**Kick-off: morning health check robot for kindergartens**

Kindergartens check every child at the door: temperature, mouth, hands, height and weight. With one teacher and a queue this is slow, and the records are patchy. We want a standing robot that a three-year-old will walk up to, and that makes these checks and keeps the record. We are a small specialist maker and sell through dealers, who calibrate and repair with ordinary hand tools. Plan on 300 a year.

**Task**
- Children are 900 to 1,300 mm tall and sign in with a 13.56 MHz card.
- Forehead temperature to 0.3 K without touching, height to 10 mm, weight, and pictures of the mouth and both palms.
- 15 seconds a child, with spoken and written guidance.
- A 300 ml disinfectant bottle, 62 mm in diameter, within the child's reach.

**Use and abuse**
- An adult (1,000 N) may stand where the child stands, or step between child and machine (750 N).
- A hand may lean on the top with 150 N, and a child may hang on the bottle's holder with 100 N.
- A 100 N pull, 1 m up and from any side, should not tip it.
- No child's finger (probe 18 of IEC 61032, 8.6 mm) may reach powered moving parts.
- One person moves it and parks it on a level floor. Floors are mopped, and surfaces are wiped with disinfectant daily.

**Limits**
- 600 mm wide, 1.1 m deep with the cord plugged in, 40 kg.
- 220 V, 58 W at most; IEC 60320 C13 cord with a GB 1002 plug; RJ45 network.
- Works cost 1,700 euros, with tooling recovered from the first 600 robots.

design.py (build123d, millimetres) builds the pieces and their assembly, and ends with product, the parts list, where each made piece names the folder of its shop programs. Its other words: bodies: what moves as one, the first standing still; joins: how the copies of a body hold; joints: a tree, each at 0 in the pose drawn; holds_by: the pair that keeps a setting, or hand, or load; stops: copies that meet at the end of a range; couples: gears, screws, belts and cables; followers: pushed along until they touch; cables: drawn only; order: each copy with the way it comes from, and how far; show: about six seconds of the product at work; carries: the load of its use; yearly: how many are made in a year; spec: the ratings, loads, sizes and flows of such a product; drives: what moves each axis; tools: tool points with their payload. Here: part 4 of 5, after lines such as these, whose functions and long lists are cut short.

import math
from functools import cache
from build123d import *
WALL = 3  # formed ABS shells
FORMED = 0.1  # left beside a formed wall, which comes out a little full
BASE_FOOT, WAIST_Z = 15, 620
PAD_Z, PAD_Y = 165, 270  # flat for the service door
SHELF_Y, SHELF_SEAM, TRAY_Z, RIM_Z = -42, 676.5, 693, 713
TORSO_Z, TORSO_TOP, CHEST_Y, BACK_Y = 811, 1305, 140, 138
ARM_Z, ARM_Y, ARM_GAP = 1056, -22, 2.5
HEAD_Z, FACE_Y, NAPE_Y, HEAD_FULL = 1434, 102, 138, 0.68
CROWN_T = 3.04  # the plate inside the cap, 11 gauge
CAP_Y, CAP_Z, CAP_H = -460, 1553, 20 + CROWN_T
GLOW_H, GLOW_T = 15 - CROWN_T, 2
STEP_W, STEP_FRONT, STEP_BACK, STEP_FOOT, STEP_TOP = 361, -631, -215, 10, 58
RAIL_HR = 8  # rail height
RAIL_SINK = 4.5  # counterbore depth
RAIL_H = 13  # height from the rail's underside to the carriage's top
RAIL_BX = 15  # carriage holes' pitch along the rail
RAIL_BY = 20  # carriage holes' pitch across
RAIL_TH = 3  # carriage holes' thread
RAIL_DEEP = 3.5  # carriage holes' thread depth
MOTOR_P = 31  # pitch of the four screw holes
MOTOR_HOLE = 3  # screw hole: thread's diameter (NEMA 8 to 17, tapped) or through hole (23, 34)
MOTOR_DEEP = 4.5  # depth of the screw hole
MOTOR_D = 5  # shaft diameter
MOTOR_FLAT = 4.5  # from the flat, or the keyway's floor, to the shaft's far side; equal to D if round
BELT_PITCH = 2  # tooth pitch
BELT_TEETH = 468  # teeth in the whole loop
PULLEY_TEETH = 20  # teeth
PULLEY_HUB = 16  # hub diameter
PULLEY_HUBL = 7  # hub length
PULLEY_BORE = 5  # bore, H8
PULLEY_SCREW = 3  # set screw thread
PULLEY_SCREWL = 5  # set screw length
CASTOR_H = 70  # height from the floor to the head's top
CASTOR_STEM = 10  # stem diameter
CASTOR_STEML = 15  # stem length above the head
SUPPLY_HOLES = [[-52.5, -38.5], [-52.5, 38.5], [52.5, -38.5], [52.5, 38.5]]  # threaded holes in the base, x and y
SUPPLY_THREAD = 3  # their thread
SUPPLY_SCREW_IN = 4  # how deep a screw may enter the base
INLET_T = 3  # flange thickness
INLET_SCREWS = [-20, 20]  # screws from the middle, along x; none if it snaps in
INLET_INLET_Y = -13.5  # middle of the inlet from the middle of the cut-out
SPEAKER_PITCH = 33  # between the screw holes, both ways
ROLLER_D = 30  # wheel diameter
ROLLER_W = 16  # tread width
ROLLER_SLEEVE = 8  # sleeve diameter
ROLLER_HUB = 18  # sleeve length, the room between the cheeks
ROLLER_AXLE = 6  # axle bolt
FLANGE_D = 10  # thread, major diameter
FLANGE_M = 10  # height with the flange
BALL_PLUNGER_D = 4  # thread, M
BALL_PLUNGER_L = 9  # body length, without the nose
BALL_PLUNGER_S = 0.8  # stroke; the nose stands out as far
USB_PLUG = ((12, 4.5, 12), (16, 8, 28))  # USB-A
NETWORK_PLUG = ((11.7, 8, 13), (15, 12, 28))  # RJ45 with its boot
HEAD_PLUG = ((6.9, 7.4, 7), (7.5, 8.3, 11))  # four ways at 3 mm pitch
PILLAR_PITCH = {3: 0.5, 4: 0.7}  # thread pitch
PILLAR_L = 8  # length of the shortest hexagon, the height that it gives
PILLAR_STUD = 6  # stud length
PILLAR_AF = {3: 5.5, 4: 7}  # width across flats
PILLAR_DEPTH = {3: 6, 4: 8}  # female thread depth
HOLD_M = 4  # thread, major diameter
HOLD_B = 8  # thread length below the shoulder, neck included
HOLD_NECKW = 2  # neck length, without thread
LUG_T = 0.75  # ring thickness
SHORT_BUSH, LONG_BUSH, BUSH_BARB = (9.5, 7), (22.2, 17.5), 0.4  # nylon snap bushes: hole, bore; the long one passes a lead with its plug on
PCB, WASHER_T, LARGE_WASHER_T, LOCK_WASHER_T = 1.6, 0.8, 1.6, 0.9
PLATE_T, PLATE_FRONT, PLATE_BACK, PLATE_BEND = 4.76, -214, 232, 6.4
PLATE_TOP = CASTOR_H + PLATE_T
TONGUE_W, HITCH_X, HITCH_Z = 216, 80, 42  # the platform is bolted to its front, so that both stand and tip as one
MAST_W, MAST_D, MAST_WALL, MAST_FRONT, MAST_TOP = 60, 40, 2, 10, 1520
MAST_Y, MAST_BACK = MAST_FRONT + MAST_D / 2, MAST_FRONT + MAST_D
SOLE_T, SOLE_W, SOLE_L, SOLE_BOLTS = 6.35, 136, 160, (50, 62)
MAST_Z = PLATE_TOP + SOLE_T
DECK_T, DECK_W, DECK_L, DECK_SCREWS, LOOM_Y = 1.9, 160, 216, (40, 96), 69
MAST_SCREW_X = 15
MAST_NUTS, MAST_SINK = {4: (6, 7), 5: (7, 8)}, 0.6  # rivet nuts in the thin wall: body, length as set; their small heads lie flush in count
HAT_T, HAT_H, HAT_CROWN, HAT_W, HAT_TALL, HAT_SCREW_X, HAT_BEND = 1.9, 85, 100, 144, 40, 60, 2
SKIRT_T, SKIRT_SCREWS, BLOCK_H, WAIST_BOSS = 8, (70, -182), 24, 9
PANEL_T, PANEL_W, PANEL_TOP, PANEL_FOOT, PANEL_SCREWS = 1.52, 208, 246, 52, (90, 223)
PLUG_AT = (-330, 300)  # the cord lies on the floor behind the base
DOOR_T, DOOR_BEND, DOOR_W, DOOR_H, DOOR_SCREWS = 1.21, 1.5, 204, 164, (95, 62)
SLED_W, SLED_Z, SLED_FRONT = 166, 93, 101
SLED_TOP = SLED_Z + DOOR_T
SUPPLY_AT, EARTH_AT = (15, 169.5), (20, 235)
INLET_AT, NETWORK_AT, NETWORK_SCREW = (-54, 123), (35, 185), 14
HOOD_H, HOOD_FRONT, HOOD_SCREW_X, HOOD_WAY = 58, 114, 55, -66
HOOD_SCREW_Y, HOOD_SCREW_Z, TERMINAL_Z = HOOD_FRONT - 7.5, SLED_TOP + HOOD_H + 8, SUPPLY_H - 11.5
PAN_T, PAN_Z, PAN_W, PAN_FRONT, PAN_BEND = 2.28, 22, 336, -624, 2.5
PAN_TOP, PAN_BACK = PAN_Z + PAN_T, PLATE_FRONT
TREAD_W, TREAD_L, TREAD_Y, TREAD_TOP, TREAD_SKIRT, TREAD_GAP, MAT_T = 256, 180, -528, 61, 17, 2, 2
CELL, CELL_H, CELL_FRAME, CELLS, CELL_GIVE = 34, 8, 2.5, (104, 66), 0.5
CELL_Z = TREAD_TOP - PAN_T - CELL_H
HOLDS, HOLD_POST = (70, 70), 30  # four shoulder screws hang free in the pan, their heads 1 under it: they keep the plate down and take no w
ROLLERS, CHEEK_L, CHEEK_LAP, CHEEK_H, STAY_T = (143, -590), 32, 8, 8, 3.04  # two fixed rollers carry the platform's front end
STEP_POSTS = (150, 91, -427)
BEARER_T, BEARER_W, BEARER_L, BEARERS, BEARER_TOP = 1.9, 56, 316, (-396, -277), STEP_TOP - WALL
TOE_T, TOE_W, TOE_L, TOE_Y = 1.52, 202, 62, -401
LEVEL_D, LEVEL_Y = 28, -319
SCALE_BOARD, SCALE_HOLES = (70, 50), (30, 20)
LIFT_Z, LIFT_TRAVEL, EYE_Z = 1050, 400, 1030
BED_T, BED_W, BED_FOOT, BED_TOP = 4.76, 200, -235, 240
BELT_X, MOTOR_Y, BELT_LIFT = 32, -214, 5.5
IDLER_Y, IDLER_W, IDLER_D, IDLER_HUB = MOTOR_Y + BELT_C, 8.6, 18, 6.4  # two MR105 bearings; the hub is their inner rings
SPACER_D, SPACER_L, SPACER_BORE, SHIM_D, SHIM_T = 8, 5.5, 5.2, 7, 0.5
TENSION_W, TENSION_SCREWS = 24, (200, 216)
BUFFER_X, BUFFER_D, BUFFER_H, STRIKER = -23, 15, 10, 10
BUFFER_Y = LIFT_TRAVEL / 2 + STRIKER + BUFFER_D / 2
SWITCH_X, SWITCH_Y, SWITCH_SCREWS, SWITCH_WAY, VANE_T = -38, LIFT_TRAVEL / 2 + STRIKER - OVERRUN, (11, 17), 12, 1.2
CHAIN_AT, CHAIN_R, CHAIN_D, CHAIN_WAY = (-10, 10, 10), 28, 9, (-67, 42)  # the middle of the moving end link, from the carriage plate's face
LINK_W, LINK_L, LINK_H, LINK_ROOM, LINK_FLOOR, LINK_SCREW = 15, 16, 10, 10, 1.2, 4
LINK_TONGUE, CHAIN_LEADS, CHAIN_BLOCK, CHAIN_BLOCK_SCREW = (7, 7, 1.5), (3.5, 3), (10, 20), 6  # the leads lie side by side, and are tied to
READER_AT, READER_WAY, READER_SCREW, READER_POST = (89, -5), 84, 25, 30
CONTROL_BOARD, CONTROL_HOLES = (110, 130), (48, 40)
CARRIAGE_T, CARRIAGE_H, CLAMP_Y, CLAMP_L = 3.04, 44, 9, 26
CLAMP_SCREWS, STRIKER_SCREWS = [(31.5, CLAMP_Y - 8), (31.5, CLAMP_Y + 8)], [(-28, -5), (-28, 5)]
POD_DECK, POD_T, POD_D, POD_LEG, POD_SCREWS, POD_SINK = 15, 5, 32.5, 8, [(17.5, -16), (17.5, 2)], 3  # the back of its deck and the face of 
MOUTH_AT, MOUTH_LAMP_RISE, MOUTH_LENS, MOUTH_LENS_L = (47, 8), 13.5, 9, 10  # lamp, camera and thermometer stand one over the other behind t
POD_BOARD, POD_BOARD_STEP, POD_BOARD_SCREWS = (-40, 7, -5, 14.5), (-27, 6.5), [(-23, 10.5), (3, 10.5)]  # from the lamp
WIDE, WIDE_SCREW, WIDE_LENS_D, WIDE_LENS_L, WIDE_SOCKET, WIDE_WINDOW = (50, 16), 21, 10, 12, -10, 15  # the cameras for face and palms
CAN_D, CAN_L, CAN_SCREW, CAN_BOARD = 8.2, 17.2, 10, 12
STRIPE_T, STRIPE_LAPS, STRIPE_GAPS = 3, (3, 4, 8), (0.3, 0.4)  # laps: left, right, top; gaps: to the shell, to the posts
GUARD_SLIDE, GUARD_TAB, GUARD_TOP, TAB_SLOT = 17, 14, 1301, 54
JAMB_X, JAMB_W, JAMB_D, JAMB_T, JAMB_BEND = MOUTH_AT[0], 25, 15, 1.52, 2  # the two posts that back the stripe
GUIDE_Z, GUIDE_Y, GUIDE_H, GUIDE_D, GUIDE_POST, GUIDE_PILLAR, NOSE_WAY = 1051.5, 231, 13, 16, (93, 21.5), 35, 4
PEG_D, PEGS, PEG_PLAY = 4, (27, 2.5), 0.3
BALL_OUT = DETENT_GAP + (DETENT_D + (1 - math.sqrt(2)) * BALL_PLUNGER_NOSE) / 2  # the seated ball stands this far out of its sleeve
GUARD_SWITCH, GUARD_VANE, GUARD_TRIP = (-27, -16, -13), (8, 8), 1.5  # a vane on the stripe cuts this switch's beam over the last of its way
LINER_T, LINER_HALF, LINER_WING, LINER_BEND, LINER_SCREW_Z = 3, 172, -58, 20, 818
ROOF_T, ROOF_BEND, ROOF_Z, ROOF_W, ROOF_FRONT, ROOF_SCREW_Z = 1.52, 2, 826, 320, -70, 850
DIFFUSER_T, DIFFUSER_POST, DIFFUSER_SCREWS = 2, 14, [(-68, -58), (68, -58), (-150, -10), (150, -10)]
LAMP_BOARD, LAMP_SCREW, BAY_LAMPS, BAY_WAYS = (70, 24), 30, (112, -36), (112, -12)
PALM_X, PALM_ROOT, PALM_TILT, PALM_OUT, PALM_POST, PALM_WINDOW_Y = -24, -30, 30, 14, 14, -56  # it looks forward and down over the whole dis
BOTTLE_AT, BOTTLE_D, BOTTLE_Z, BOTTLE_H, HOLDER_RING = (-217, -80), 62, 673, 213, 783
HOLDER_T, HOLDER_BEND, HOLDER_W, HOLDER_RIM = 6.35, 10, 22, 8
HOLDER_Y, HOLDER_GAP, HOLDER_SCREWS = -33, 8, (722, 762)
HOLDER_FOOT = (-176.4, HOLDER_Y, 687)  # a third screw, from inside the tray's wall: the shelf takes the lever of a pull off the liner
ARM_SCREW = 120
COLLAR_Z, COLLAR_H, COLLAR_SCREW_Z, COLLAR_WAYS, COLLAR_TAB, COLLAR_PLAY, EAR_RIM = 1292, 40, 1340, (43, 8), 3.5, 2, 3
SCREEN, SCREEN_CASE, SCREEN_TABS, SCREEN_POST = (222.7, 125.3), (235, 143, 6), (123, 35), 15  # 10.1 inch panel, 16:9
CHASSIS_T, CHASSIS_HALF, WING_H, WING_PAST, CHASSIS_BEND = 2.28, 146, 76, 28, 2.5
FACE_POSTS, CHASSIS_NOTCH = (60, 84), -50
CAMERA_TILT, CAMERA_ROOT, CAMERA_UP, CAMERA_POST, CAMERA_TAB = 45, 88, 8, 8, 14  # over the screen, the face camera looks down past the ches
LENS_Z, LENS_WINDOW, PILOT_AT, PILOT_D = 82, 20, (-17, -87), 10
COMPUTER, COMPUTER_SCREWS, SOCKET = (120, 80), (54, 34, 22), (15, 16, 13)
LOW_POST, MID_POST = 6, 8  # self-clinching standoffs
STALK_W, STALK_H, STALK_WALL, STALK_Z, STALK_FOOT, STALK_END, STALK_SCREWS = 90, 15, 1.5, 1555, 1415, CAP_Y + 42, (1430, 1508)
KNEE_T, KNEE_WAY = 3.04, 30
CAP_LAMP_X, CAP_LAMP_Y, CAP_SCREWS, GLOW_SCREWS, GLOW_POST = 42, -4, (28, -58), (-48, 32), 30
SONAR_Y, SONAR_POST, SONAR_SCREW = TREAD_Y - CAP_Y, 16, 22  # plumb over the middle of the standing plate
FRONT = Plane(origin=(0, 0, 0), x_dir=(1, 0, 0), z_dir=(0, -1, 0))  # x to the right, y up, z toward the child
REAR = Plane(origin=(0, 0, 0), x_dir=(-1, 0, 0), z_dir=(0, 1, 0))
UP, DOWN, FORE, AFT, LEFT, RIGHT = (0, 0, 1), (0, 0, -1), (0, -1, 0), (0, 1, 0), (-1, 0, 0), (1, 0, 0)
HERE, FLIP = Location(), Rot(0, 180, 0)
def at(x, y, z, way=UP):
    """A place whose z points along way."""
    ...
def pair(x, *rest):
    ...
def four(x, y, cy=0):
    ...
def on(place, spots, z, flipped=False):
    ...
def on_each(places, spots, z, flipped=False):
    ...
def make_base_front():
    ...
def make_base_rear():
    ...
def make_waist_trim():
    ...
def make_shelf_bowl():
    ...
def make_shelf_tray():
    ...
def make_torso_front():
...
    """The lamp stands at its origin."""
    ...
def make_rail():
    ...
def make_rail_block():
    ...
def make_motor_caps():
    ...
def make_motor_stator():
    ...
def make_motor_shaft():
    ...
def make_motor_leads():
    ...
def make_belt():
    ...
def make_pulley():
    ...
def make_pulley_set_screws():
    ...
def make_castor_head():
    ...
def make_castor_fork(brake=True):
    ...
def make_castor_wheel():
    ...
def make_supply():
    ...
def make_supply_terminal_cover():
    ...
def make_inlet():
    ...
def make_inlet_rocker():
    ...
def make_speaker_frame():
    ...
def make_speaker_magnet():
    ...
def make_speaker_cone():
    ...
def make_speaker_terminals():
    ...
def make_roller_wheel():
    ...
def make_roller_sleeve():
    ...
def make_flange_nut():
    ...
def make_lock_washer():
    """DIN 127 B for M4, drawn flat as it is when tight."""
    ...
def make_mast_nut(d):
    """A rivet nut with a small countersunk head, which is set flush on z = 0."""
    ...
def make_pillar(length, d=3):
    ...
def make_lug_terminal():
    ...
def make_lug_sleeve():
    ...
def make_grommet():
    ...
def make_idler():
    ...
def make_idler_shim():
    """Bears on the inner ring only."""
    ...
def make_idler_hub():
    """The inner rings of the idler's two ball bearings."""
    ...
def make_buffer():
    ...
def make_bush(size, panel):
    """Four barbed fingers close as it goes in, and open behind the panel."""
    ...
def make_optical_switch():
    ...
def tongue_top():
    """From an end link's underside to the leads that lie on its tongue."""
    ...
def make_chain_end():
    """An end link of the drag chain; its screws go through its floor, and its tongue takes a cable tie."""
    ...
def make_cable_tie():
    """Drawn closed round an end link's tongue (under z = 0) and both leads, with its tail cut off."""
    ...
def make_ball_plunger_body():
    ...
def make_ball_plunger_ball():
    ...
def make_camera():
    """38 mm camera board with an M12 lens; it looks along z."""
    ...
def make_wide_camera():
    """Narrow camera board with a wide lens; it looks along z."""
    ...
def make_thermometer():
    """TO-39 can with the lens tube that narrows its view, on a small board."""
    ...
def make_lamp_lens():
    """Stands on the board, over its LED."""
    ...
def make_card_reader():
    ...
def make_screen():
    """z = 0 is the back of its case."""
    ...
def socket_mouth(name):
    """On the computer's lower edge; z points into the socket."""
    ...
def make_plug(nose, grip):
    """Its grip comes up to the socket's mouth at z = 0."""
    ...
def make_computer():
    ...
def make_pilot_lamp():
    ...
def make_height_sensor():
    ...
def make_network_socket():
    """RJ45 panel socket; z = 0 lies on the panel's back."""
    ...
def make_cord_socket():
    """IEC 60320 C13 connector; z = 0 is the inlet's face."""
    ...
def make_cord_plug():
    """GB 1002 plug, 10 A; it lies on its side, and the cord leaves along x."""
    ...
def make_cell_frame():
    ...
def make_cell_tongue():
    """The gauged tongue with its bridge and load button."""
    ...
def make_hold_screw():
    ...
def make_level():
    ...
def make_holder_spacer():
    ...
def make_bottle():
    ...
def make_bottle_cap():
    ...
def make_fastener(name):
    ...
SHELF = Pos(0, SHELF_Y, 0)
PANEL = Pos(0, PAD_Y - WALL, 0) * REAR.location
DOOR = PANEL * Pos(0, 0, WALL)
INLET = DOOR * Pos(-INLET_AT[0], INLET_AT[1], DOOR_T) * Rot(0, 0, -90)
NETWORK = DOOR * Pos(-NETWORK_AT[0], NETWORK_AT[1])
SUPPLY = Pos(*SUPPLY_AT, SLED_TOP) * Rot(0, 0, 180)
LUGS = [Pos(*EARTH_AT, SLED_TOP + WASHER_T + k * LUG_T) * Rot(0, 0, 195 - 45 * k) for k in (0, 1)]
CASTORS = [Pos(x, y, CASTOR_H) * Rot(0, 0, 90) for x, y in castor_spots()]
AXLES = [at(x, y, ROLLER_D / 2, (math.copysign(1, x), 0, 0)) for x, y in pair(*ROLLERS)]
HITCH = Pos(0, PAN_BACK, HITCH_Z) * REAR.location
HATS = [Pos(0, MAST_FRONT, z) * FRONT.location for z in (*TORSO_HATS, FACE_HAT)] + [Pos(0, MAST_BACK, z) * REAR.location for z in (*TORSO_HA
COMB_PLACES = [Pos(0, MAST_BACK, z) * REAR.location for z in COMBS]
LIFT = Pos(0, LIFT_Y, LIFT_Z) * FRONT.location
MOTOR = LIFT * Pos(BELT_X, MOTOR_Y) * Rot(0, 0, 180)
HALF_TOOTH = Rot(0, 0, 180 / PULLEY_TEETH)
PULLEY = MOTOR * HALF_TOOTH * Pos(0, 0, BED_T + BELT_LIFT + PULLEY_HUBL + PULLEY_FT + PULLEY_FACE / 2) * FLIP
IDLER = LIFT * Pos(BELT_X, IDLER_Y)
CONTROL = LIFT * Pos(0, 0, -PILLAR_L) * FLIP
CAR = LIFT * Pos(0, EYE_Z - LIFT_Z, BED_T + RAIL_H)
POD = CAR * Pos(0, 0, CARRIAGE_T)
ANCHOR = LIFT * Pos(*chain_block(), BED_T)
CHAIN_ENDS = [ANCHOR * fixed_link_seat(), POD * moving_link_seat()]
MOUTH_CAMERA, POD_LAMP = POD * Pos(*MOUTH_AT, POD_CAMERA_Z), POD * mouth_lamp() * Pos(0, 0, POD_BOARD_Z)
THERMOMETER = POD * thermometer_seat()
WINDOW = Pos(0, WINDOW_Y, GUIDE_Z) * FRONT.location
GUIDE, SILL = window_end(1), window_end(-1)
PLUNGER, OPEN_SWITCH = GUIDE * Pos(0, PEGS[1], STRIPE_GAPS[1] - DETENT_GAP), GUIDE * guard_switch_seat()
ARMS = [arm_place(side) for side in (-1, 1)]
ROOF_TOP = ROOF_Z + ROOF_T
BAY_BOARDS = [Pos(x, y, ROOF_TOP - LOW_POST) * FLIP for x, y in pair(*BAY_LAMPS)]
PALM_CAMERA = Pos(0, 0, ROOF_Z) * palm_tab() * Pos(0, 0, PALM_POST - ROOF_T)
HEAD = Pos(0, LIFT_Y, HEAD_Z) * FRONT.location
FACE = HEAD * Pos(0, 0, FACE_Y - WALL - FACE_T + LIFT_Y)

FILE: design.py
FACE_CAMERA = HEAD * camera_tab() * Pos(0, 0, CAMERA_POST - CHASSIS_T)
BRAIN = HEAD * Pos(0, COMPUTER_SCREWS[2], CHASSIS_T - MID_POST) * FLIP
WINGS = [HEAD * wing_place(side) for side in (-1, 1)]
MITRE = Pos(0, MAST_FRONT - STALK_H / 2, STALK_Z + STALK_H / 2)
CROWN = Pos(0, CAP_Y, STALK_Z + STALK_H + CROWN_T)
CAP_BOARDS = [CROWN * Pos(side * CAP_LAMP_X, CAP_LAMP_Y, -LOW_POST) * Rot(0, 0, side * 90) * FLIP for side in (-1, 1)]
SONAR = CROWN * Pos(0, SONAR_Y, -SONAR_POST) * FLIP
SCALE = Pos(0, TREAD_Y, PAN_Z + MID_POST)

ORIGIN, ARM_SPOTS, INLET_SPOTS = [(0, 0)], [(0, -ARM_SCREW), (0, ARM_SCREW)], [(x, 0) for x in INLET_SCREWS]
SPEAKER_SPOTS, HOLDER_SPOTS = four(SPEAKER_PITCH / 2, SPEAKER_PITCH / 2), [at(-LINER_HALF, HOLDER_Y, z, RIGHT) for z in HOLDER_SCREWS]
FIXINGS = {  # standard part and places
    "Sole bolt": ("ISO4762 M8x25", on(HERE, four(*SOLE_BOLTS, MAST_Y), MAST_Z)),
    "Sole nut": ("ISO7040 M8", on(HERE, four(*SOLE_BOLTS, MAST_Y), CASTOR_H, True)),
    "Supply screw": ("ISO7380 M3x4", on(HERE, supply_screws(), SLED_Z, True)),
    "Earth nut": ("CLINCH M4", on(HERE, [EARTH_AT], SLED_Z, True)),
    "Earth washer": ("ISO7089 M4", on(LUGS[0], ORIGIN, -WASHER_T)),
    "Earth screw": ("ISO7380 M4x8", on(LUGS[1], ORIGIN, LUG_T + LOCK_WASHER_T)),
    "Panel screw": ("ISO7380 M4x8", on(HERE, pair(*PANEL_SCREWS), PLATE_TOP + PANEL_T)),
    "Sled nut": ("CLINCH M3", on(HERE, pair(HOOD_SCREW_X, HOOD_SCREW_Y), SLED_Z, True)),
    "Hood nut": ("CLINCH M3", on(DOOR, pair(HOOD_SCREW_X, HOOD_SCREW_Z), -DOOR_T, True)),
    "Hood screw": ("ISO7380 M3x5", on(HERE, pair(HOOD_SCREW_X, HOOD_SCREW_Y), SLED_TOP + DOOR_T) + on(DOOR, pair(HOOD_SCREW_X, HOOD_SCREW_Z), DOOR_T)),
    "Inlet nut": ("CLINCH M3", on(INLET, INLET_SPOTS, -DOOR_T, True)),
    "Inlet screw": ("ISO10642 M3x8", on(INLET, INLET_SPOTS, INLET_T)),
    "Socket screw": ("ISO7380 M3x6", on(NETWORK, pair(NETWORK_SCREW, 0), DOOR_T)),
    "Door nut": ("CLINCH M4", on(PANEL, four(*DOOR_SCREWS, PAD_Z), -PANEL_T, True)),
    "Door screw": ("ISO7380 M4x10", on(DOOR, four(*DOOR_SCREWS, PAD_Z), DOOR_T)),
    "Skirt insert": ("INSERT M4x6", on(HERE, pair(*SKIRT_SCREWS), PLATE_TOP, True)),
    "Skirt screw": ("ISO7380 M4x12", on(HERE, pair(*SKIRT_SCREWS), CASTOR_H, True)),
    "Waist insert": ("INSERT M4x6", on(HERE, pair(*DECK_SCREWS), WAIST_Z - DECK_T)),
    "Deck nut": ("CLINCH M4", on(HERE, four(*DECK_SCREWS)[:2], WAIST_Z)),
    "Deck screw": ("ISO7380 M4x16", on(HERE, four(*DECK_SCREWS)[:2], WAIST_Z - DECK_T - WALL - WAIST_BOSS, True)),
    "Shelf screw": ("ISO7380 M4x12", on(HERE, pair(*DECK_SCREWS), WAIST_Z + FORMED + WALL)),
    "Hitch nut": ("CLINCH M6", on(HITCH, hitch_bolts(), -PAN_T, True)),
    "Hitch washer": ("ISO7089 M6", on(HITCH, hitch_bolts(), PLATE_T)),
    "Hitch bolt": ("ISO4762 M6x16", on(HITCH, hitch_bolts(), PLATE_T + LARGE_WASHER_T)),
    "Roller bolt": ("ISO7380 M6x30", on_each(AXLES, ORIGIN, ROLLER_HUB / 2 + PAN_T)),
    "Roller nut": ("ISO7040 M6", on_each(AXLES, ORIGIN, -ROLLER_HUB / 2 - PAN_T, True)),
    "Hold standoff": (f"STANDOFF M4x{HOLD_POST}", on(HERE, four(*HOLDS, TREAD_Y), TREAD_TOP, True)),
    "Seat screw": ("TAPPING 2.9x9.5", on(HERE, seat_screws(), PAN_Z, True)),
    "Scale standoff": (f"STANDOFF M3x{MID_POST}", on(SCALE, four(*SCALE_HOLES), -MID_POST)),
    "Scale board screw": ("ISO7380 M3x6", on(SCALE, four(*SCALE_HOLES), PCB)),
    "Cover insert": ("INSERT M4x6", on(HERE, four(*STEP_POSTS), PAN_TOP, True)),
    "Cover screw": ("ISO7380 M4x8", on(HERE, four(*STEP_POSTS), PAN_Z, True)),
    "Comb screw": ("ISO7380 M4x12", on_each(COMB_PLACES, ORIGIN, 4)),
    "Hat nut": ("CLINCH M4", on_each(HATS, pair(HAT_SCREW_X, 0), HAT_H - HAT_T, True)),
    "Hat screw": ("ISO7380 M5x12", on_each(HATS, pair(MAST_SCREW_X, 0), HAT_T)),
    "Liner screw": ("ISO7380 M4x12", on(FRONT.location, pair(MAST_SCREW_X, LINER_SCREW_Z), LINER_T - MAST_FRONT)),
    "Holder washer": ("ISO7089 M4", on_each(HOLDER_SPOTS, ORIGIN, LINER_T) + [at(*HOLDER_FOOT, RIGHT)]),
    "Holder foot screw": ("ISO7380 M4x10", on(at(*HOLDER_FOOT, RIGHT), ORIGIN, WASHER_T)),
    "Holder screw": ("ISO7380 M4x16", on_each(HOLDER_SPOTS, ORIGIN, LINER_T + WASHER_T)),
    "Roof screw": ("ISO7380 M5x12", on(FRONT.location, pair(MAST_SCREW_X, ROOF_SCREW_Z), ROOF_T - MAST_FRONT)),
    "Bay lamp standoff": (f"STANDOFF M3x{LOW_POST}", on(HERE, bay_lamp_screws(), ROOF_TOP, True)),
    "Bay lamp screw": ("ISO7380 M3x6", on_each(BAY_BOARDS, pair(LAMP_SCREW, 0), PCB)),
    "Palm camera standoff": (f"STANDOFF M3x{PALM_POST}", on(PALM_CAMERA, pair(WIDE_SCREW, 0), -PALM_POST)),
    "Palm camera screw": ("ISO7380 M3x6", on(PALM_CAMERA, pair(WIDE_SCREW, 0), PCB)),
    "Diffuser standoff": (f"STANDOFF M3x{DIFFUSER_POST}", on(HERE, DIFFUSER_SCREWS, ROOF_TOP, True)),
    "Diffuser screw": ("ISO7380 M3x6", on(HERE, DIFFUSER_SCREWS, ROOF_TOP - DIFFUSER_POST - DIFFUSER_T, True)),
    "Bed screw": ("ISO10642 M4x10", on(LIFT, bed_screws(), BED_T)),
    "Rail screw": ("ISO4762 M3x8", on(LIFT, rail_screws(), BED_T + RAIL_HR - RAIL_SINK)),
    "Motor screw": ("ISO7380 M3x8", on(LIFT, motor_screws(), BED_T)),
    "Tension washer": ("ISO7089 M4", on(LIFT, [(BELT_X, y) for y in TENSION_SCREWS], -BED_T, True)),
    "Tension screw": ("ISO7380 M4x10", on(LIFT, [(BELT_X, y) for y in TENSION_SCREWS], -BED_T - WASHER_T, True)),
    "Idler screw": ("ISO7380 M5x30", on(IDLER, ORIGIN, SPACER_L + IDLER_W + 2 * SHIM_T)),
    "Idler nut": ("ISO7040 M5", on(IDLER, ORIGIN, -BED_T, True)),
    "Buffer screw": ("ISO7380 M3x8", on(LIFT, [(BUFFER_X, y) for y, in pair(BUFFER_Y)], BED_T + 4)),
    "Switch screw": ("ISO7380 M3x6", on(LIFT, switch_screws(), BED_T + 2)),
    "Reader screw": ("ISO7380 M3x6", on(LIFT, reader_screws(), BED_T + READER_POST + PCB)),
    "Control board screw": ("ISO7380 M3x6", on(CONTROL, four(*CONTROL_HOLES), PCB)),
    "Chain screw": ("TAPPING 2.2x6.5", on_each(CHAIN_ENDS, link_screws(), LINK_FLOOR)),
    "Anchor screw": ("TAPPING 2.9x13", on(ANCHOR, chain_block_screws(), -BED_T, True)),
    "Clamp screw": ("TAPPING 2.9x9.5", on(CAR, CLAMP_SCREWS + STRIKER_SCREWS, CARRIAGE_T)),
    "Carriage screw": ("ISO7380 M3x6", on(CAR, four(RAIL_BY / 2, RAIL_BX / 2), CARRIAGE_T)),
    "Pod screw": ("ISO7380 M3x20", on(POD, POD_SCREWS, POD_DECK + POD_T - POD_SINK)),
    "Thermometer screw": ("TAPPING 2.2x6.5", on(THERMOMETER, [(0, CAN_SCREW)], -PCB, True)),
    "Mouth camera screw": ("TAPPING 2.9x6.5", on(MOUTH_CAMERA, camera_screws(), 0, True)),
    "Pod board screw": ("TAPPING 2.2x6.5", on(POD_LAMP, POD_BOARD_SCREWS, 0, True)),
    "Guard switch screw": ("TAPPING 2.9x6.5", on(OPEN_SWITCH, [(0, y) for y in SWITCH_SCREWS], 2)),
    "Plunger insert": ("INSERT M4x6", on(GUIDE, [(0, PEGS[1])], -GUIDE_D / 2, True)),
    "Guide insert": ("INSERT M4x6", on(LIFT, guide_screws()[::-1], BED_T + GUIDE_PILLAR, True)),
    "Guide screw": ("ISO7380 M4x10", on(LIFT, guide_screws(), 0, True)),
    "Arm insert": ("INSERT M4x6", on_each(ARMS, ARM_SPOTS, FORMED, True)),
    "Arm screw": ("ISO7380 M4x12", on_each(ARMS, ARM_SPOTS, -WALL - ROOF_T, True)),
    "Back screw": ("ISO7380 M4x8", on_each(HATS[3:], pair(HAT_SCREW_X, 0), HAT_H + WALL)),
    "Collar screw": ("ISO7380 M4x12", on(FRONT.location, [(0, COLLAR_SCREW_Z)], COLLAR_TAB - MAST_FRONT)),
    "Chassis screw": ("ISO7380 M4x8", on(HATS[2], pair(HAT_SCREW_X, 0), HAT_H + CHASSIS_T)),
    "Screen standoff": (f"STANDOFF M3x{SCREEN_POST}", on(HEAD, four(*SCREEN_TABS), 0)),
    "Screen screw": ("ISO7380 M3x6", on(HEAD, four(*SCREEN_TABS), SCREEN_POST + 1)),
    "Computer standoff": (f"STANDOFF M3x{MID_POST}", on(BRAIN, four(*COMPUTER_SCREWS[:2]), -MID_POST)),
    "Computer screw": ("ISO7380 M3x6", on(BRAIN, four(*COMPUTER_SCREWS[:2]), PCB)),
    "Face camera standoff": (f"STANDOFF M3x{CAMERA_POST}", on(FACE_CAMERA, pair(WIDE_SCREW, 0), -CAMERA_POST)),
    "Face camera screw": ("ISO7380 M3x6", on(FACE_CAMERA, pair(WIDE_SCREW, 0), PCB)),
    "Ear screw": ("TAPPING 2.9x9.5", on_each(WINGS, SPEAKER_SPOTS, -CHASSIS_T, True)),
    "Face insert": ("INSERT M4x6", on(HEAD, four(*FACE_POSTS), CHASSIS_T, True)),
    "Face screw": ("ISO7380 M4x8", on(HEAD, four(*FACE_POSTS), 0, True)),
    "Stalk screw": ("ISO7380 M5x16", on(FRONT.location, [spot for z in STALK_SCREWS for spot in pair(MAST_SCREW_X, z)], STALK_WALL + PLATE_T - MAST_FRONT)),
    "Cap nut": ("CLINCH M4", on(CROWN, pair(*CAP_SCREWS), -CROWN_T, True)),
    "Cap screw": ("ISO7380 M4x10", on(CROWN, pair(*CAP_SCREWS), WALL)),
    "Cap lamp standoff": (f"STANDOFF M3x{LOW_POST}", on_each(CAP_BOARDS, pair(LAMP_SCREW, 0), -LOW_POST)),
    "Cap lamp screw": ("ISO7380 M3x6", on_each(CAP_BOARDS, pair(LAMP_SCREW, 0), PCB)),
    "Sensor standoff": (f"STANDOFF M3x{SONAR_POST}", on(SONAR, pair(SONAR_SCREW, 0), -SONAR_POST)),
    "Sensor screw": ("ISO7380 M3x6", on(SONAR, pair(SONAR_SCREW, 0), PCB)),
    "Glow standoff": (f"STANDOFF M3x{GLOW_POST}", on(CROWN, [(0, y) for y in GLOW_SCREWS], 0, True)),
    "Glow screw": ("ISO7380 M3x6", on(CROWN, [(0, y) for y in GLOW_SCREWS], -GLOW_POST - GLOW_T - FORMED, True)),
}


def fixings(name):
    standard, places = FIXINGS[name]
    return [place * make_fastener(standard) for place in places]


def placed(piece, places):
    return [place * piece for place in places]


if __name__ == "__main__":
    gusset = make_gusset()
    assembly = Compound(children=[
        Pos(0, 0, CASTOR_H) * make_base_plate(),  # Base plate-1
        *placed(make_castor_head(), CASTORS[:2]),  # Front castor head
        *placed(make_castor_fork(brake=False), CASTORS[:2]),  # Front castor fork
        *placed(make_castor_wheel(), CASTORS[:2]),  # Front castor wheel
        *placed(make_castor_head(), CASTORS[2:]),  # Castor head
        *placed(make_castor_fork(), CASTORS[2:]),  # Castor fork
        *placed(make_castor_wheel(), CASTORS[2:]),  # Castor wheel
        *placed(make_flange_nut(), on_each(CASTORS, ORIGIN, PLATE_T)),  # Castor nut
        Pos(0, MAST_Y, PLATE_TOP) * make_mast_sole(),  # Mast sole-1
        Pos(0, MAST_Y, MAST_Z) * make_mast(),  # Mast-1
        *placed(make_mast_nut(4), mast_nuts(4)),  # Small mast nut
        *placed(make_mast_nut(5), mast_nuts(5)),  # Large mast nut
        Plane((PLATE_T / 2, MAST_FRONT, MAST_Z), FORE, LEFT).location * gusset,  # Gusset-1
        Plane((-PLATE_T / 2, MAST_BACK, MAST_Z), AFT, RIGHT).location * gusset,  # Gusset-2
        Pos(0, 0, WAIST_Z - DECK_T) * make_waist_deck(),  # Waist deck-1
        Pos(0, LOOM_Y, WAIST_Z) * make_grommet(),  # Grommet-1
        *placed(make_bush(LONG_BUSH, BED_T), on(LIFT, bed_ways(), 0, True)),  # Long bush
        *placed(make_bush(SHORT_BUSH, ROOF_T), [*on(HERE, pair(*BAY_WAYS), ROOF_TOP), at(HOOD_WAY, HOOD_FRONT, SLED_TOP + TERMINAL_Z, FORE)]),  # Short bush
        *placed(make_cable_comb(), COMB_PLACES),  # Cable comb
        *placed(make_hat_bracket(), HATS),  # Hat bracket
        SUPPLY * make_supply(),  # Power supply-1
        SUPPLY * make_supply_terminal_cover(),  # Terminal cover-1
        *placed(make_lug_terminal(), LUGS),  # Earth lug
        *placed(make_lug_sleeve(), LUGS),  # Earth lug sleeve
        LUGS[1] * Pos(0, 0, LUG_T) * make_lock_washer(),  # Earth lock washer-1
        Pos(0, 0, SLED_TOP) * make_mains_hood(),  # Mains hood-1
        PANEL * make_rear_panel(),  # Rear panel-1
        INLET * make_inlet(),  # Mains inlet-1
        INLET * make_inlet_rocker(),  # Mains switch rocker-1
        INLET * Pos(0, INLET_INLET_Y, INLET_T) * make_cord_socket(),  # Cord connector-1
        Pos(*PLUG_AT) * make_cord_plug(),  # Mains plug-1
        NETWORK * make_network_socket(),  # Network socket-1
        DOOR * make_service_door(),  # Service door-1
        HERE * make_base_front(),  # Base front-1
        HERE * make_base_rear(),  # Base rear-1
        HERE * make_waist_trim(),  # Waist trim-1
        Pos(0, 0, PLATE_TOP) * make_skirt_block(),  # Skirt block-1
        *placed(make_waist_block(), [HERE, Rot(0, 0, 180)]),  # Waist block
        *placed(make_seam_strip(), [HERE, Rot(0, 0, 180)]),  # Seam strip
        Pos(0, 0, PAN_Z) * make_platform_pan(),  # Platform pan-1

        *placed(make_cover_bearer(), on(HERE, [(0, y) for y in BEARERS], BEARER_TOP)),  # Cover bearer
        *placed(make_platform_stay(), [Plane((x - STAY_T / 2, BEARERS[1] + BEARER_W / 2, PAN_TOP), AFT, RIGHT).location for x, in pair(HITCH_X)]),  # Platform stay
        *placed(make_roller_cheek(), [Plane((x + step, y, ROLLER_D / 2), AFT, RIGHT).location for x, y in pair(*ROLLERS) for step in (-ROLLER_HUB / 2 - PAN_T, ROLLER_HUB / 2)]),  # Roller cheek
        *placed(make_roller_sleeve(), AXLES),  # Roller sleeve
        *placed(make_roller_wheel(), AXLES),  # Roller wheel
        *placed(make_cell_seat(), on(HERE, four(*CELLS, TREAD_Y), PAN_TOP)),  # Cell seat
        *placed(make_cell_frame(), on(HERE, four(*CELLS, TREAD_Y), CELL_Z)),  # Load cell frame
        *placed(make_cell_tongue(), on(HERE, four(*CELLS, TREAD_Y), CELL_Z)),  # Load cell tongue
        SCALE * make_scale_board(),  # Scale board-1
        Pos(0, TREAD_Y, TREAD_TOP) * make_standing_plate(),  # Standing plate-1
        Pos(0, TREAD_Y, TREAD_TOP) * make_mat(),  # Mat-1
        *placed(make_hold_screw(), on(HERE, four(*HOLDS, TREAD_Y), TREAD_TOP - HOLD_POST, True)),  # Hold screw
        HERE * make_platform_cover(),  # Platform cover-1
        *placed(make_cover_post(), on(HERE, four(*STEP_POSTS), STEP_TOP - WALL, True)),  # Cover post
        Pos(0, TOE_Y, STEP_TOP + FORMED) * make_toe_plate(),  # Toe plate-1
        Pos(0, LEVEL_Y, STEP_TOP + FORMED) * make_level(),  # Spirit level-1
        SHELF * make_shelf_bowl(),  # Shelf bowl-1
        SHELF * make_shelf_tray(),  # Shelf tray-1
        Pos(0, 0, RIM_Z) * make_bay_liner(),  # Bay liner-1
        Pos(*BOTTLE_AT, BOTTLE_Z) * make_bottle_holder(),  # Bottle holder-1
        *placed(make_holder_spacer(), HOLDER_SPOTS),  # Holder spacer
        Pos(*BOTTLE_AT, BOTTLE_Z) * make_bottle(),  # Spray bottle-1
        Pos(*BOTTLE_AT, BOTTLE_Z) * make_bottle_cap(),  # Bottle cap-1
        Pos(0, 0, ROOF_Z) * make_roof_plate(),  # Roof plate-1
        *placed(make_lamp_board(), BAY_BOARDS + CAP_BOARDS),  # Lamp board
        Pos(0, 0, ROOF_TOP - DIFFUSER_POST - DIFFUSER_T) * make_bay_diffuser(),  # Bay diffuser-1
        *placed(make_wide_camera(), [PALM_CAMERA, FACE_CAMERA]),  # Wide camera
        LIFT * make_rail_plate(),  # Rail plate-1
        LIFT * Pos(0, 0, BED_T) * Rot(0, 0, 90) * make_rail(),  # Rail-1
        CAR * Pos(0, 0, -RAIL_H) * Rot(0, 0, 90) * make_rail_block(),  # Rail block-1
        MOTOR * make_motor_caps(),  # Motor caps-1
        MOTOR * make_motor_stator(),  # Motor stator-1
        MOTOR * make_motor_leads(),  # Motor leads-1
        MOTOR * HALF_TOOTH * make_motor_shaft(),  # Motor shaft-1
        PULLEY * make_pulley(),  # Pulley-1
        PULLEY * make_pulley_set_screws(),  # Pulley set screws-1
        LIFT * Pos(BELT_X, MOTOR_Y, BED_T + BELT_LIFT) * Rot(0, 0, 90) * make_belt(),  # Belt-1
        IDLER * Pos(0, 0, -BED_T) * make_tension_block(),  # Tension block-1
        IDLER * make_idler_spacer(),  # Idler spacer-1
        *placed(make_idler_shim(), [IDLER * Pos(0, 0, SPACER_L + z) for z in (0, SHIM_T + IDLER_W)]),  # Idler shim
        IDLER * Pos(0, 0, SPACER_L + SHIM_T + IDLER_W / 2) * make_idler_hub(),  # Idler hub-1
        IDLER * Pos(0, 0, SPACER_L + SHIM_T + IDLER_W / 2) * HALF_TOOTH * make_idler(),  # Idler-1
        *placed(make_buffer(), on(LIFT, [(BUFFER_X, y) for y, in pair(BUFFER_Y)], BED_T)),  # Buffer
        *placed(make_optical_switch(), [LIFT * Pos(SWITCH_X, 0, BED_T) * Rot(0, 0, turn) * Pos(0, SWITCH_Y) for turn in (180, 0)] + [OPEN_SWITCH]),  # Optical switch
        *placed(make_pillar(PILLAR_L), on(LIFT, four(*CONTROL_HOLES), 0, True)),  # Pillar
        *placed(make_pillar(READER_POST), on(LIFT, reader_screws(), BED_T)),  # Long pillar
        LIFT * Pos(*READER_AT, BED_T + READER_POST) * make_card_reader(),  # Card reader-1
        CONTROL * make_control_board(),  # Control board-1
        ANCHOR * make_chain_block(),  # Chain block-1
        *placed(make_chain_end(), CHAIN_ENDS),  # Chain end
        *placed(make_cable_tie(), on_each(CHAIN_ENDS, [(0, (LINK_L + LINK_TONGUE[1]) / 2 - 0.5)], tongue_top())),  # Cable tie
        CAR * make_carriage_plate(),  # Carriage plate-1
        CAR * make_belt_clamp(),  # Belt clamp-1
        CAR * make_striker(),  # Striker-1
        POD * make_sensor_pod(),  # Sensor pod-1
        POD_LAMP * make_pod_board(),  # Pod board-1
        POD_LAMP * Pos(0, 0, PCB) * make_lamp_lens(),  # Lamp lens-1
        MOUTH_CAMERA * make_camera(),  # Camera-1
        THERMOMETER * make_thermometer(),  # Thermometer-1
        Pos(0, 0, TORSO_Z) * make_torso_front(),  # Torso front-1
        Pos(0, 0, TORSO_Z) * make_torso_rear(),  # Torso rear-1
        WINDOW * Pos(0, 0, STRIPE_GAPS[1]) * make_stripe(),  # Stripe-1
        WINDOW * Pos(-JAMB_X, 0) * make_plain_post(),  # Plain post-1
        WINDOW * Pos(JAMB_X, 0) * make_slotted_post(),  # Slotted post-1
        SILL * make_window_sill(),  # Window sill-1
        GUIDE * make_guard_guide(),  # Guard guide-1
        *placed(make_pillar(GUIDE_PILLAR, 4), on(LIFT, guide_screws(), BED_T + GUIDE_PILLAR, True)),  # Window pillar
        PLUNGER * make_ball_plunger_body(),  # Plunger body-1
        PLUNGER * Pos(0, 0, BALL_OUT - BALL_PLUNGER_S) * make_ball_plunger_ball(),  # Plunger ball-1
        GUIDE * Pos(GUARD_SWITCH[0] + GUARD_SLIDE - GUARD_TRIP + GUARD_VANE[0] / 2, GUARD_SWITCH[1], STRIPE_GAPS[1]) * make_guard_vane(),  # Guard vane-1
        *placed(make_arm_cover(), on_each(ARMS, ORIGIN, FORMED + ARM_GAP)),  # Arm cover
        *placed(make_arm_spine(), on_each(ARMS, ORIGIN, FORMED)),  # Arm spine
        *placed(make_seam_plate(), [ARMS[0] * Pos(0, 0, -WALL) * FLIP, ARMS[1] * Pos(0, 0, -WALL) * Rot(180, 0, 0)]),  # Seam plate
        Pos(0, 0, COLLAR_Z) * make_neck_collar(),  # Neck collar-1
        HEAD * make_head_chassis(),  # Head chassis-1
        HEAD * Pos(0, 0, SCREEN_POST) * make_screen(),  # Screen-1
        BRAIN * make_computer(),  # Computer-1
        BRAIN * socket_mouth("network") * make_plug(*NETWORK_PLUG),  # Network plug-1
        BRAIN * socket_mouth("head") * make_plug(*HEAD_PLUG),  # Head plug-1
        *placed(make_plug(*USB_PLUG), [BRAIN * socket_mouth(name) for name in ("face", "palm", "mouth")]),  # USB plug
        *placed(make_speaker_frame(), WINGS),  # Speaker frame
        *placed(make_speaker_magnet(), WINGS),  # Speaker magnet
        *placed(make_speaker_cone(), WINGS),  # Speaker cone
        *placed(make_speaker_terminals(), WINGS),  # Speaker terminals
        *placed(make_ear(), WINGS),  # Ear
        Pos(0, 0, HEAD_Z) * make_head_front(),  # Head front-1
        Pos(0, 0, HEAD_Z) * make_head_rear(),  # Head rear-1
        FACE * make_face_panel(),  # Face panel-1
        FACE * Pos(*PILOT_AT) * make_pilot_lamp(),  # Pilot lamp-1
        *placed(make_face_post(), on(FACE, four(*FACE_POSTS), 0, True)),  # Face post
        MITRE * make_stalk_post(),  # Stalk post-1
        Pos(0, MAST_FRONT - STALK_WALL, STALK_FOOT) * FRONT.location * make_stalk_doubler(),  # Stalk doubler-1
        MITRE * Rot(45, 0, 0) * Pos(0, -KNEE_T / 2, -KNEE_T / 2) * make_knee_plate(),  # Knee plate-1
        MITRE * REAR.location * make_stalk_arm(),  # Stalk arm-1
        CROWN * Pos(0, 0, -CROWN_T) * make_crown_plate(),  # Crown plate-1
        SONAR * make_height_sensor(),  # Height sensor-1
        Pos(0, CAP_Y, CAP_Z) * make_cap_top(),  # Cap top-1
        Pos(0, CAP_Y, CAP_Z) * make_cap_diffuser(),  # Cap diffuser-1
        *fixings("Sole bolt"),  # Sole bolt
        *fixings("Sole nut"),  # Sole nut
        *fixings("Supply screw"),  # Supply screw
        *fixings("Earth nut"),  # Earth nut
        *fixings("Earth washer"),  # Earth washer
        *fixings("Earth screw"),  # Earth screw
        *fixings("Panel screw"),  # Panel screw
        *fixings("Sled nut"),  # Sled nut
        *fixings("Hood nut"),  # Hood nut
        *fixings("Hood screw"),  # Hood screw
        *fixings("Inlet nut"),  # Inlet nut
        *fixings("Inlet screw"),  # Inlet screw
        *fixings("Socket screw"),  # Socket screw
        *fixings("Door nut"),  # Door nut
        *fixings("Door screw"),  # Door screw
        *fixings("Skirt insert"),  # Skirt insert
        *fixings("Skirt screw"),  # Skirt screw
        *fixings("Waist insert"),  # Waist insert
        *fixings("Deck nut"),  # Deck nut
        *fixings("Deck screw"),  # Deck screw
        *fixings("Shelf screw"),  # Shelf screw
        *fixings("Hitch nut"),  # Hitch nut
        *fixings("Hitch washer"),  # Hitch washer
        *fixings("Hitch bolt"),  # Hitch bolt
        *fixings("Roller bolt"),  # Roller bolt
        *fixings("Roller nut"),  # Roller nut
        *fixings("Hold standoff"),  # Hold standoff
        *fixings("Seat screw"),  # Seat screw
        *fixings("Scale standoff"),  # Scale standoff
        *fixings("Scale board screw"),  # Scale board screw
        *fixings("Cover insert"),  # Cover insert
        *fixings("Cover screw"),  # Cover screw
        *fixings("Comb screw"),  # Comb screw
        *fixings("Hat nut"),  # Hat nut
        *fixings("Hat screw"),  # Hat screw
        *fixings("Liner screw"),  # Liner screw
        *fixings("Holder washer"),  # Holder washer
        *fixings("Holder screw"),  # Holder screw
        *fixings("Holder foot screw"),  # Holder foot screw
        *fixings("Roof screw"),  # Roof screw
        *fixings("Bay lamp standoff"),  # Bay lamp standoff
        *fixings("Bay lamp screw"),  # Bay lamp screw
        *fixings("Palm camera standoff"),  # Palm camera standoff
        *fixings("Palm camera screw"),  # Palm camera screw
        *fixings("Diffuser standoff"),  # Diffuser standoff
        *fixings("Diffuser screw"),  # Diffuser screw
        *fixings("Bed screw"),  # Bed screw
        *fixings("Rail screw"),  # Rail screw
        *fixings("Motor screw"),  # Motor screw
        *fixings("Tension washer"),  # Tension washer
        *fixings("Tension screw"),  # Tension screw
        *fixings("Idler screw"),  # Idler screw
        *fixings("Idler nut"),  # Idler nut
        *fixings("Buffer screw"),  # Buffer screw
        *fixings("Switch screw"),  # Switch screw
        *fixings("Reader screw"),  # Reader screw
        *fixings("Control board screw"),  # Control board screw
        *fixings("Chain screw"),  # Chain screw
        *fixings("Anchor screw"),  # Anchor screw
        *fixings("Clamp screw"),  # Clamp screw
        *fixings("Carriage screw"),  # Carriage screw
        *fixings("Pod screw"),  # Pod screw
        *fixings("Thermometer screw"),  # Thermometer screw
        *fixings("Mouth camera screw"),  # Mouth camera screw
        *fixings("Pod board screw"),  # Pod board screw
        *fixings("Guard switch screw"),  # Guard switch screw
        *fixings("Plunger insert"),  # Plunger insert
        *fixings("Guide insert"),  # Guide insert
        *fixings("Guide screw"),  # Guide screw
        *fixings("Arm insert"),  # Arm insert
        *fixings("Arm screw"),  # Arm screw
        *fixings("Back screw"),  # Back screw
        *fixings("Collar screw"),  # Collar screw
        *fixings("Chassis screw"),  # Chassis screw
        *fixings("Screen standoff"),  # Screen standoff
        *fixings("Screen screw"),  # Screen screw
        *fixings("Computer standoff"),  # Computer standoff
        *fixings("Computer screw"),  # Computer screw
        *fixings("Face camera standoff"),  # Face camera standoff
        *fixings("Face camera screw"),  # Face camera screw
        *fixings("Ear screw"),  # Ear screw
        *fixings("Face insert"),  # Face insert
        *fixings("Face screw"),  # Face screw
        *fixings("Stalk screw"),  # Stalk screw
        *fixings("Cap nut"),  # Cap nut
        *fixings("Cap screw"),  # Cap screw
        *fixings("Cap lamp standoff"),  # Cap lamp standoff
        *fixings("Cap lamp screw"),  # Cap lamp screw
        *fixings("Sensor standoff"),  # Sensor standoff
        *fixings("Sensor screw"),  # Sensor screw
        *fixings("Glow standoff"),  # Glow standoff
        *fixings("Glow screw"),  # Glow screw
    ])


# ---------------------------------------------------------------- the product
def named(name, *numbers):
    """The copies of a piece: those numbered, or all of a fixing."""
    return [f"{name}-{n}" for n in numbers or range(1, len(FIXINGS[name][1]) + 1)]


def xyz(vector):
    return [round(v, 4) + 0.0 for v in vector]


def spot(place, x=0, y=0, z=0):
    return (place * Pos(x, y, z)).position


def normal(place):
    return spot(place, z=1) - spot(place)


def put(copies, way, travel=60, **words):
    return {"put": [copies] if isinstance(copies, str) else copies, "from": xyz(way), "travel": travel, **words}


def fit(name, *numbers):
    """The steps that put fixings in, each along its own axis."""
    standard, places = FIXINGS[name]
    ways = {}
    for n in numbers or range(1, len(places) + 1):
        ways.setdefault(tuple(xyz(normal(places[n - 1]) * (-1 if "STANDOFF" in standard else 1))), []).append(f"{name}-{n}")
    return [put(copies, way, max(22, float(standard.partition("x")[2] or 0) + 5)) for way, copies in ways.items()]


def group(name, first, *steps):
    return {"group": name, "steps": [{"put": [first]}, *steps]}


def pressed(name, host, each=None):
    """Inserts, clinch nuts and standoffs: so many in each copy of their host."""
    return [[copy, f"{host}-{k // each + 1 if each else 1}", "press"] for k, copy in enumerate(named(name))]


def tapped(d, ends, way, length, male=False):
    pitch = {3: 0.5, 4: 0.7, 5: 0.8, 6: 1, 8: 1.25, 10: 1.5}[d]
    return [{"male": male, "d": d, "pitch": pitch, "from": xyz(end), "to": xyz(Vector(end) + Vector(way) * length)} for end in ends]


def made(names, material, finish, **words):
    return {name: {"folder": name.lower().replace(" ", "_"), "material": material, "finish": finish, **words} for name in ([names] if isinstance(names, str) else names)}


def bought(name, *parts):
    """parts: (piece, material, finish, grams) and, where it has them, further words."""
    return {piece: {"bought": name, "material": material, "finish": finish, "grams": grams, **(words[0] if words else {})} for piece, material, finish, grams, *words in parts}


def lead(d, finish, *corners, moving=0, radius=None, rides="frame"):
    """A cable along straight runs with rounded corners. rides: the body that it lies on; moving: so many of its last corners ride on the carriage; radius: of all corners, or of some by their numbers."""
    corners, radii = [Vector(c) for c in corners], radius if isinstance(radius, dict) else dict.fromkeys(range(len(corners)), radius)
    body = lambda k: "carriage" if k >= len(corners) - moving else rides
    ways = [(b - a).normalized() for a, b in zip(corners, corners[1:])]
    through = [[body(0), xyz(corners[0]), xyz(ways[0])]]
    for k, (before, after) in enumerate(zip(ways, ways[1:]), 1):
        back = (radii.get(k) or 3.3 * d) * math.tan(math.radians(before.get_angle(after)) / 2)
        for point, way in ((corners[k] - before * back, before), (corners[k] + after * back, after)):
            if (point - Vector(through[-1][1])).dot(way) > 0.3:
                through.append([body(k), xyz(point), xyz(way)])
    if (corners[-1] - Vector(through[-1][1])).length > 0.3:
        through.append([body(len(corners) - 1), xyz(corners[-1]), xyz(ways[-1])])
    return {"d": d, "finish": finish, "through": through}


def twin(*corners):
    """A red and a black wire side by side."""
    return [lead(1.2, finish, *[Vector(c) + Vector(1, 1, 1) * shift for c in corners], radius=6) for finish, shift in (("red plastic", 0.45), ("black plastic", -0.45))]


WHITE, BLACK, GREY, ZINC, PAINT = "white plastic", "black plastic", "grey plastic", "zinc steel", "grey paint"
STEEL, SHEET, ALUMINIUM = "mild steel S235", "steel DC01", "aluminium 5052-H32"
RED = "#8c1c38"  # of the stripe, and of all that shows beside it
FOUR = (1, 2, 3, 4)
MAST_NUT_PLACES = {f"{size} mast nut-{n}": place for size, d in (("Small", 4), ("Large", 5)) for n, place in enumerate(mast_nuts(d), 1)}
LIFT_LOW, LIFT_HIGH = LIFT_Z - LIFT_TRAVEL / 2 - EYE_Z, LIFT_Z + LIFT_TRAVEL / 2 - EYE_Z
TURN_PER_MM = 360 / (PULLEY_TEETH * BELT_PITCH)
CASTOR_THREAD = {"threads": tapped(CASTOR_STEM, [(0, 0, 0)], UP, CASTOR_STEML, True)}
COMPUTER_PLUGS = ["Network plug-1", "Head plug-1", *named("USB plug", 1, 2, 3)]
CASTOR_NAMES = [(kind, n) for kind in ("Front castor", "Castor") for n in (1, 2)]

pieces = {
    **made(("Base front", "Base rear", "Shelf bowl", "Shelf tray", "Torso front", "Torso rear", "Arm cover", "Head front", "Head rear", "Platform cover", "Bay liner"), "ABS", WHITE),
    **made("Waist trim", "ABS", "#9c2850 plastic"),
    **made("Cap top", "ABS", "#7a4048 plastic"),
    **made(("Cap diffuser", "Bay diffuser"), "PC", WHITE),
    **made("Stripe", "PC", f"{RED} plastic"),
    **made(("Plain post", "Slotted post"), ALUMINIUM, f"{RED} paint"),
    **made("Face panel", "acrylic", BLACK),
    **made("Bottle holder", ALUMINIUM, "white paint", threads=tapped(4, [Vector(-LINER_HALF - HOLDER_GAP, HOLDER_Y, z) - (*BOTTLE_AT, BOTTLE_Z) for z in (HOLDER_FOOT[2], *HOLDER_SCREWS)], LEFT, HOLDER_T)),
    **made("Mat", "rubber", "#4a4a4e plastic"),
    **made("Base plate", STEEL, ZINC, threads=tapped(4, [(*s, PLATE_T) for s in pair(*PANEL_SCREWS)], DOWN, PLATE_T)),
    **made(("Mast", "Mast sole", "Gusset"), STEEL, PAINT),
    **made("Waist deck", SHEET, PAINT),
    **made(("Stalk post", "Stalk doubler", "Knee plate", "Stalk arm"), STEEL, "white paint"),
    **made("Crown plate", STEEL, "white paint"),
    **made(("Rear panel", "Cover bearer"), SHEET, ZINC),
    **made(("Platform pan", "Platform stay", "Roller cheek", "Standing plate"), STEEL, ZINC),
    **made(("Service door", "Mains hood"), "galvanised steel DX51D", ZINC),
    **made(("Hat bracket", "Roof plate", "Seam plate", "Head chassis", "Toe plate", "Rail plate", "Tension block", "Carriage plate"), ALUMINIUM, "aluminium"),
    **made("Idler spacer", "aluminium 6061-T6", "aluminium"),
    **made(("Skirt block", "Waist block", "Cover post", "Face post", "Cell seat", "Arm spine", "Neck collar"), "ABS", WHITE),
    **made(("Seam strip", "Cable comb", "Belt clamp", "Chain block"), "PA12", WHITE),
    **made(("Striker", "Guard vane"), "PA12", BLACK),  # pigmented with carbon black, as white or dyed nylon passes the optical switches' infrared
    **made(("Sensor pod", "Guard guide", "Window sill"), "PA12", f"{RED} plastic"),
    **made("Ear", "ABS", "#6b4a50 plastic"),
    **made(("Control board", "Scale board", "Pod board"), "FR4", "green"),
    **made("Lamp board", "FR4", "white"),
    **bought("swivel castor, stem or bolt hole 50 x 18, M10 x 15, brake, 40 kg", ("Castor head", ZINC, ZINC, 37, CASTOR_THREAD), ("Castor fork", ZINC, ZINC, 72), ("Castor wheel", "polyurethane", "grey", 32)),
    **bought("swivel castor, stem or bolt hole 50 x 18, M10 x 15, 40 kg", ("Front castor head", ZINC, ZINC, 37, CASTOR_THREAD), ("Front castor fork", ZINC, ZINC, 50), ("Front castor wheel", "polyurethane", "grey", 32)),
    **bought("profile rail and carriage miniature 12, standard, 450 long, 2.84 kN", ("Rail", "bearing steel", "ground steel", 292), ("Rail block", "bearing steel", "ground steel", 34, {"threads": tapped(RAIL_TH, [(*s, RAIL_H) for s in four(RAIL_BX / 2, RAIL_BY / 2)], DOWN, RAIL_DEEP)})),
    **bought("NEMA stepper motor 17, 42 x 48, D shaft 5, 0.45 N m, 1.2 A", ("Motor caps", "die-cast aluminium", "aluminium", 53, {"threads": tapped(MOTOR_HOLE, [(*s, 0) for s in four(MOTOR_P / 2, MOTOR_P / 2)], DOWN, MOTOR_DEEP)}),
             ("Motor stator", "laminated steel", "black paint", 313), ("Motor shaft", "stainless steel 303", "ground steel", 4), ("Motor leads", "copper wire in pvc", "red plastic", 0.3)),
    **bought("timing pulley GT2, 20 teeth, 6 mm belt, bore 5",
             ("Pulley", "aluminium 6061", "aluminium", 6, {"threads": [t for way in (RIGHT, AFT) for t in tapped(PULLEY_SCREW, [Vector(way) * PULLEY_BORE / 2 + (0, 0, PULLEY_HUBL / 2)], way, (PULLEY_HUB - PULLEY_BORE) / 2)]}),
             ("Pulley set screws", "steel 45H", "black steel", 0.45, {"threads": [t for way, tip in ((RIGHT, PULLEY_BORE / 2), (AFT, MOTOR_FLAT - MOTOR_D / 2)) for t in tapped(PULLEY_SCREW, [Vector(way) * tip + (0, 0, PULLEY_HUBL / 2)], way, PULLEY_SCREWL, True)]})),
    **bought(f"timing belt round-tooth 2 mm, 6 wide, endless, {BELT_TEETH * BELT_PITCH} long, {BELT_TEETH} teeth", ("Belt", "rubber", "black rubber", 6.8)),
    **bought("idler pulley GT2, 20 teeth, on two shielded ball bearings, bore 5", ("Idler", "aluminium 6061", "aluminium", 5), ("Idler hub", "bearing steel", "ground steel", 1)),
    **bought(f"shim washer 5 x {SHIM_D} x {SHIM_T}", ("Idler shim", "stainless steel 304", "steel", 0.07)),
    **bought("rubber buffer 15 x 10 for an M3 screw", ("Buffer", "rubber", "black rubber", 2)),
    **bought("slotted optical switch, 3 mm gap, 5 V 20 mA", ("Optical switch", "pc", BLACK, 2)),
    **bought(f"end bracket with tie tongue of a drag chain 7 x {LINK_ROOM} inside, R{CHAIN_R}, whose links open to lay leads in", ("Chain end", "pa6", BLACK, 2)),
    **bought("cable tie 2.5 x 100, nylon, 80 N", ("Cable tie", "pa66", WHITE, 0.3, {"flexible": True})),
    **bought("ball plunger M4 x 9, slot, steel, 4 to 9 N", ("Plunger body", "mild steel", "blackened steel", 0.67, {"threads": tapped(BALL_PLUNGER_D, [(0, 0, 0)], DOWN, BALL_PLUNGER_L, True)}), ("Plunger ball", "hardened steel", "hardened steel", 0.064)),
    **bought("USB-A plug, moulded on its lead, 2 A", ("USB plug", "pvc", BLACK, 7)),
    **bought("RJ45 plug with boot, moulded on its lead", ("Network plug", "pvc", GREY, 5)),
    **bought("latching crimp plug, 4 ways at 3 mm pitch, 5 A", ("Head plug", "pa6", BLACK, 1.5)),
    **bought("enclosed power supply 12 V 100 W, 8.5 A, 129 x 97 x 30", ("Power supply", "aluminium", "aluminium", 340, {"threads": tapped(SUPPLY_THREAD, [(*s, 0) for s in SUPPLY_HOLES], UP, SUPPLY_SCREW_IN)}), ("Terminal cover", "pc", "clear", 2)),
    **bought("IEC appliance inlet with switch and fuse, C14, 10 A, screwed, with a fuse link 5 x 20 T2A 250 V in its drawer", ("Mains inlet", "pa6", BLACK, 28), ("Mains switch rocker", "pc", "red plastic", 1.5)),
    **bought("moulded connector C13, 250 V 10 A", ("Cord connector", "pvc", BLACK, 22)),
    **bought("moulded mains plug GB 1002, earthed, 250 V 10 A", ("Mains plug", "pvc", BLACK, 36)),
    **bought("crimp ring terminal M4, red, 0.5-1.5 mm2", ("Earth lug", "copper, tinned", "tin", 0.56), ("Earth lug sleeve", "pvc", "red plastic", 0.08)),
    **bought("RJ45 panel socket", ("Network socket", "pvc", BLACK, 14, {"threads": tapped(3, pair(NETWORK_SCREW, 0, 0), DOWN, 6)})),
    **bought("rubber grommet for a 25 mm hole, 25 x 19, 2 mm panel", ("Grommet", "rubber", "black rubber", 3)),
    **bought("nylon snap bush for a 22.2 hole, bore 17.5, panel to 4.8", ("Long bush", "pa6", BLACK, 1.4)),
    **bought("nylon snap bush for a 9.5 hole, panel to 1.6", ("Short bush", "pa6", BLACK, 0.3)),
    **{name: {"bought": f"blind rivet nut M{d}, small countersunk head, sheet 0.5-2, steel", "material": ZINC, "finish": ZINC, "grams": grams,
              "threads": tapped(d, [(0, 0, 0)], DOWN, MAST_NUTS[d][1])} for name, d, grams in (("Small mast nut", 4, 1.1), ("Large mast nut", 5, 1.5))},
    **bought(f"roller {ROLLER_D} x {ROLLER_W}, turned from solid acetal, with steel sleeve {ROLLER_SLEEVE} x {ROLLER_HUB} for M{ROLLER_AXLE}", ("Roller sleeve", ZINC, ZINC, 3), ("Roller wheel", "acetal", WHITE, 15)),
    **{name: {"bought": f"male-female hexagon standoff M{d} x {length} + {PILLAR_STUD}, {PILLAR_AF[d]} across flats, brass", "material": "brass", "finish": "brass", "grams": grams,
              "threads": tapped(d, [(0, 0, -1.5 * PILLAR_PITCH[d])], DOWN, PILLAR_STUD - 1.5 * PILLAR_PITCH[d], True) + tapped(d, [(0, 0, length)], DOWN, PILLAR_DEPTH[d])}
       for name, d, length, grams in (("Pillar", 3, PILLAR_L, 1.8), ("Long pillar", 3, READER_POST, 6.7), ("Window pillar", 4, GUIDE_PILLAR, 12))},
    **bought("serrated flange nut M10, class 8, zinc plated, DIN 6923", ("Castor nut", "steel, class 8", ZINC, 13, {"threads": tapped(FLANGE_D, [(0, 0, 0)], UP, FLANGE_M)})),
    **bought("spring lock washer M4, DIN 127 B, 4.1 x 7.6 x 0.9", ("Earth lock washer", "spring steel", ZINC, 0.19)),

    **bought("half-bridge load cell 50 kg, 34 x 34 x 8", ("Load cell frame", "spring steel", ZINC, 9), ("Load cell tongue", "spring steel", ZINC, 12)),
    **bought("shoulder screw 5 x 10, M4, 12.9", ("Hold screw", "alloy steel 12.9", "blackened steel", 4, {"threads": tapped(HOLD_M, [(0, 0, -HOLD_NECKW)], DOWN, HOLD_B - HOLD_NECKW, True)})),
    **bought(f"nylon spacer 12 x 4.3 x {HOLDER_GAP}", ("Holder spacer", "pa6", WHITE, 1)),
    **bought("round spirit level 28, flanged", ("Spirit level", "acrylic", "#b8bcb8 plastic", 6)),
    **bought("spray bottle of hand disinfectant, 300 ml", ("Spray bottle", "PET", "#e6a4b4 plastic", 330, {"prop": True}), ("Bottle cap", "PP", "#f0dfe2 plastic", 8, {"prop": True})),
    **bought("USB camera board 38 x 38, 2 megapixel, M12 lens of 50 degrees across, 5 V 0.8 W", ("Camera", "FR4", BLACK, 14)),
    **bought("USB camera board 50 x 16, 2 megapixel, wide lens 110 x 75 degrees, 5 V 0.8 W", ("Wide camera", "FR4", BLACK, 7)),
    **bought("infrared thermometer module MLX90614-DCI, medical grade 0.2 K, 5 degree view, gradient compensated, with regulator, 5 V 2 mA", ("Thermometer", "steel", "nickel", 5)),
    **bought(f"collimator lens {MOUTH_LENS} mm for a 2835 LED, 30 degrees, self-adhesive", ("Lamp lens", "acrylic", "clear", 0.6)),
    **bought("card reader module 13.56 MHz, 5 V 0.4 W", ("Card reader", "FR4", "blue plastic", 14)),
    **bought("ultrasonic height sensor module with separate sender and receiver, 40 kHz, 20 to 4000 mm, 5 V 0.1 W", ("Height sensor", "FR4", "#d8d8d8 plastic", 8)),
    **bought("touch screen 10.1 inch, 16:9, lit 222.7 x 125.3, 12 V 5 W", ("Screen", "glass", "#cdd8e2 plastic", 380)),
    **bought("single-board computer, quad core, with heat sink, audio amplifier and 5 V serial port, 12 V 12 W", ("Computer", "FR4", "green", 130)),
    **bought("pilot lamp LED 10 mm, white, 5 V 20 mA", ("Pilot lamp", "pc", WHITE, 0.6)),
    **bought("full-range loudspeaker 40 x 40 x 18, 4 ohm, 3 W", ("Speaker frame", ZINC, ZINC, 27), ("Speaker magnet", "hard ferrite", "black ferrite", 16), ("Speaker cone", "paper", "black paper", 0.8, {"flexible": True}), ("Speaker terminals", "tinned brass on fibre board", "tin", 0.4)),
    **{name: {"bought": standard} for name, (standard, _) in FIXINGS.items()},
}

joins = [
    *[[a, b, "weld"] for a, b in (("Mast-1", "Mast sole-1"), ("Waist deck-1", "Mast-1"), ("Stalk doubler-1", "Stalk post-1"), ("Knee plate-1", "Stalk post-1"), ("Stalk arm-1", "Knee plate-1"), ("Crown plate-1", "Stalk arm-1"))],
    *[[gusset, other, "weld"] for gusset in named("Gusset", 1, 2) for other in ("Mast-1", "Mast sole-1")],
    *[[copy, "Platform pan-1", "weld"] for copy in named("Cover bearer", 1, 2) + named("Platform stay", 1, 2) + named("Roller cheek", *FOUR)],
    *[[stay, "Cover bearer-2", "weld"] for stay in named("Platform stay", 1, 2)],
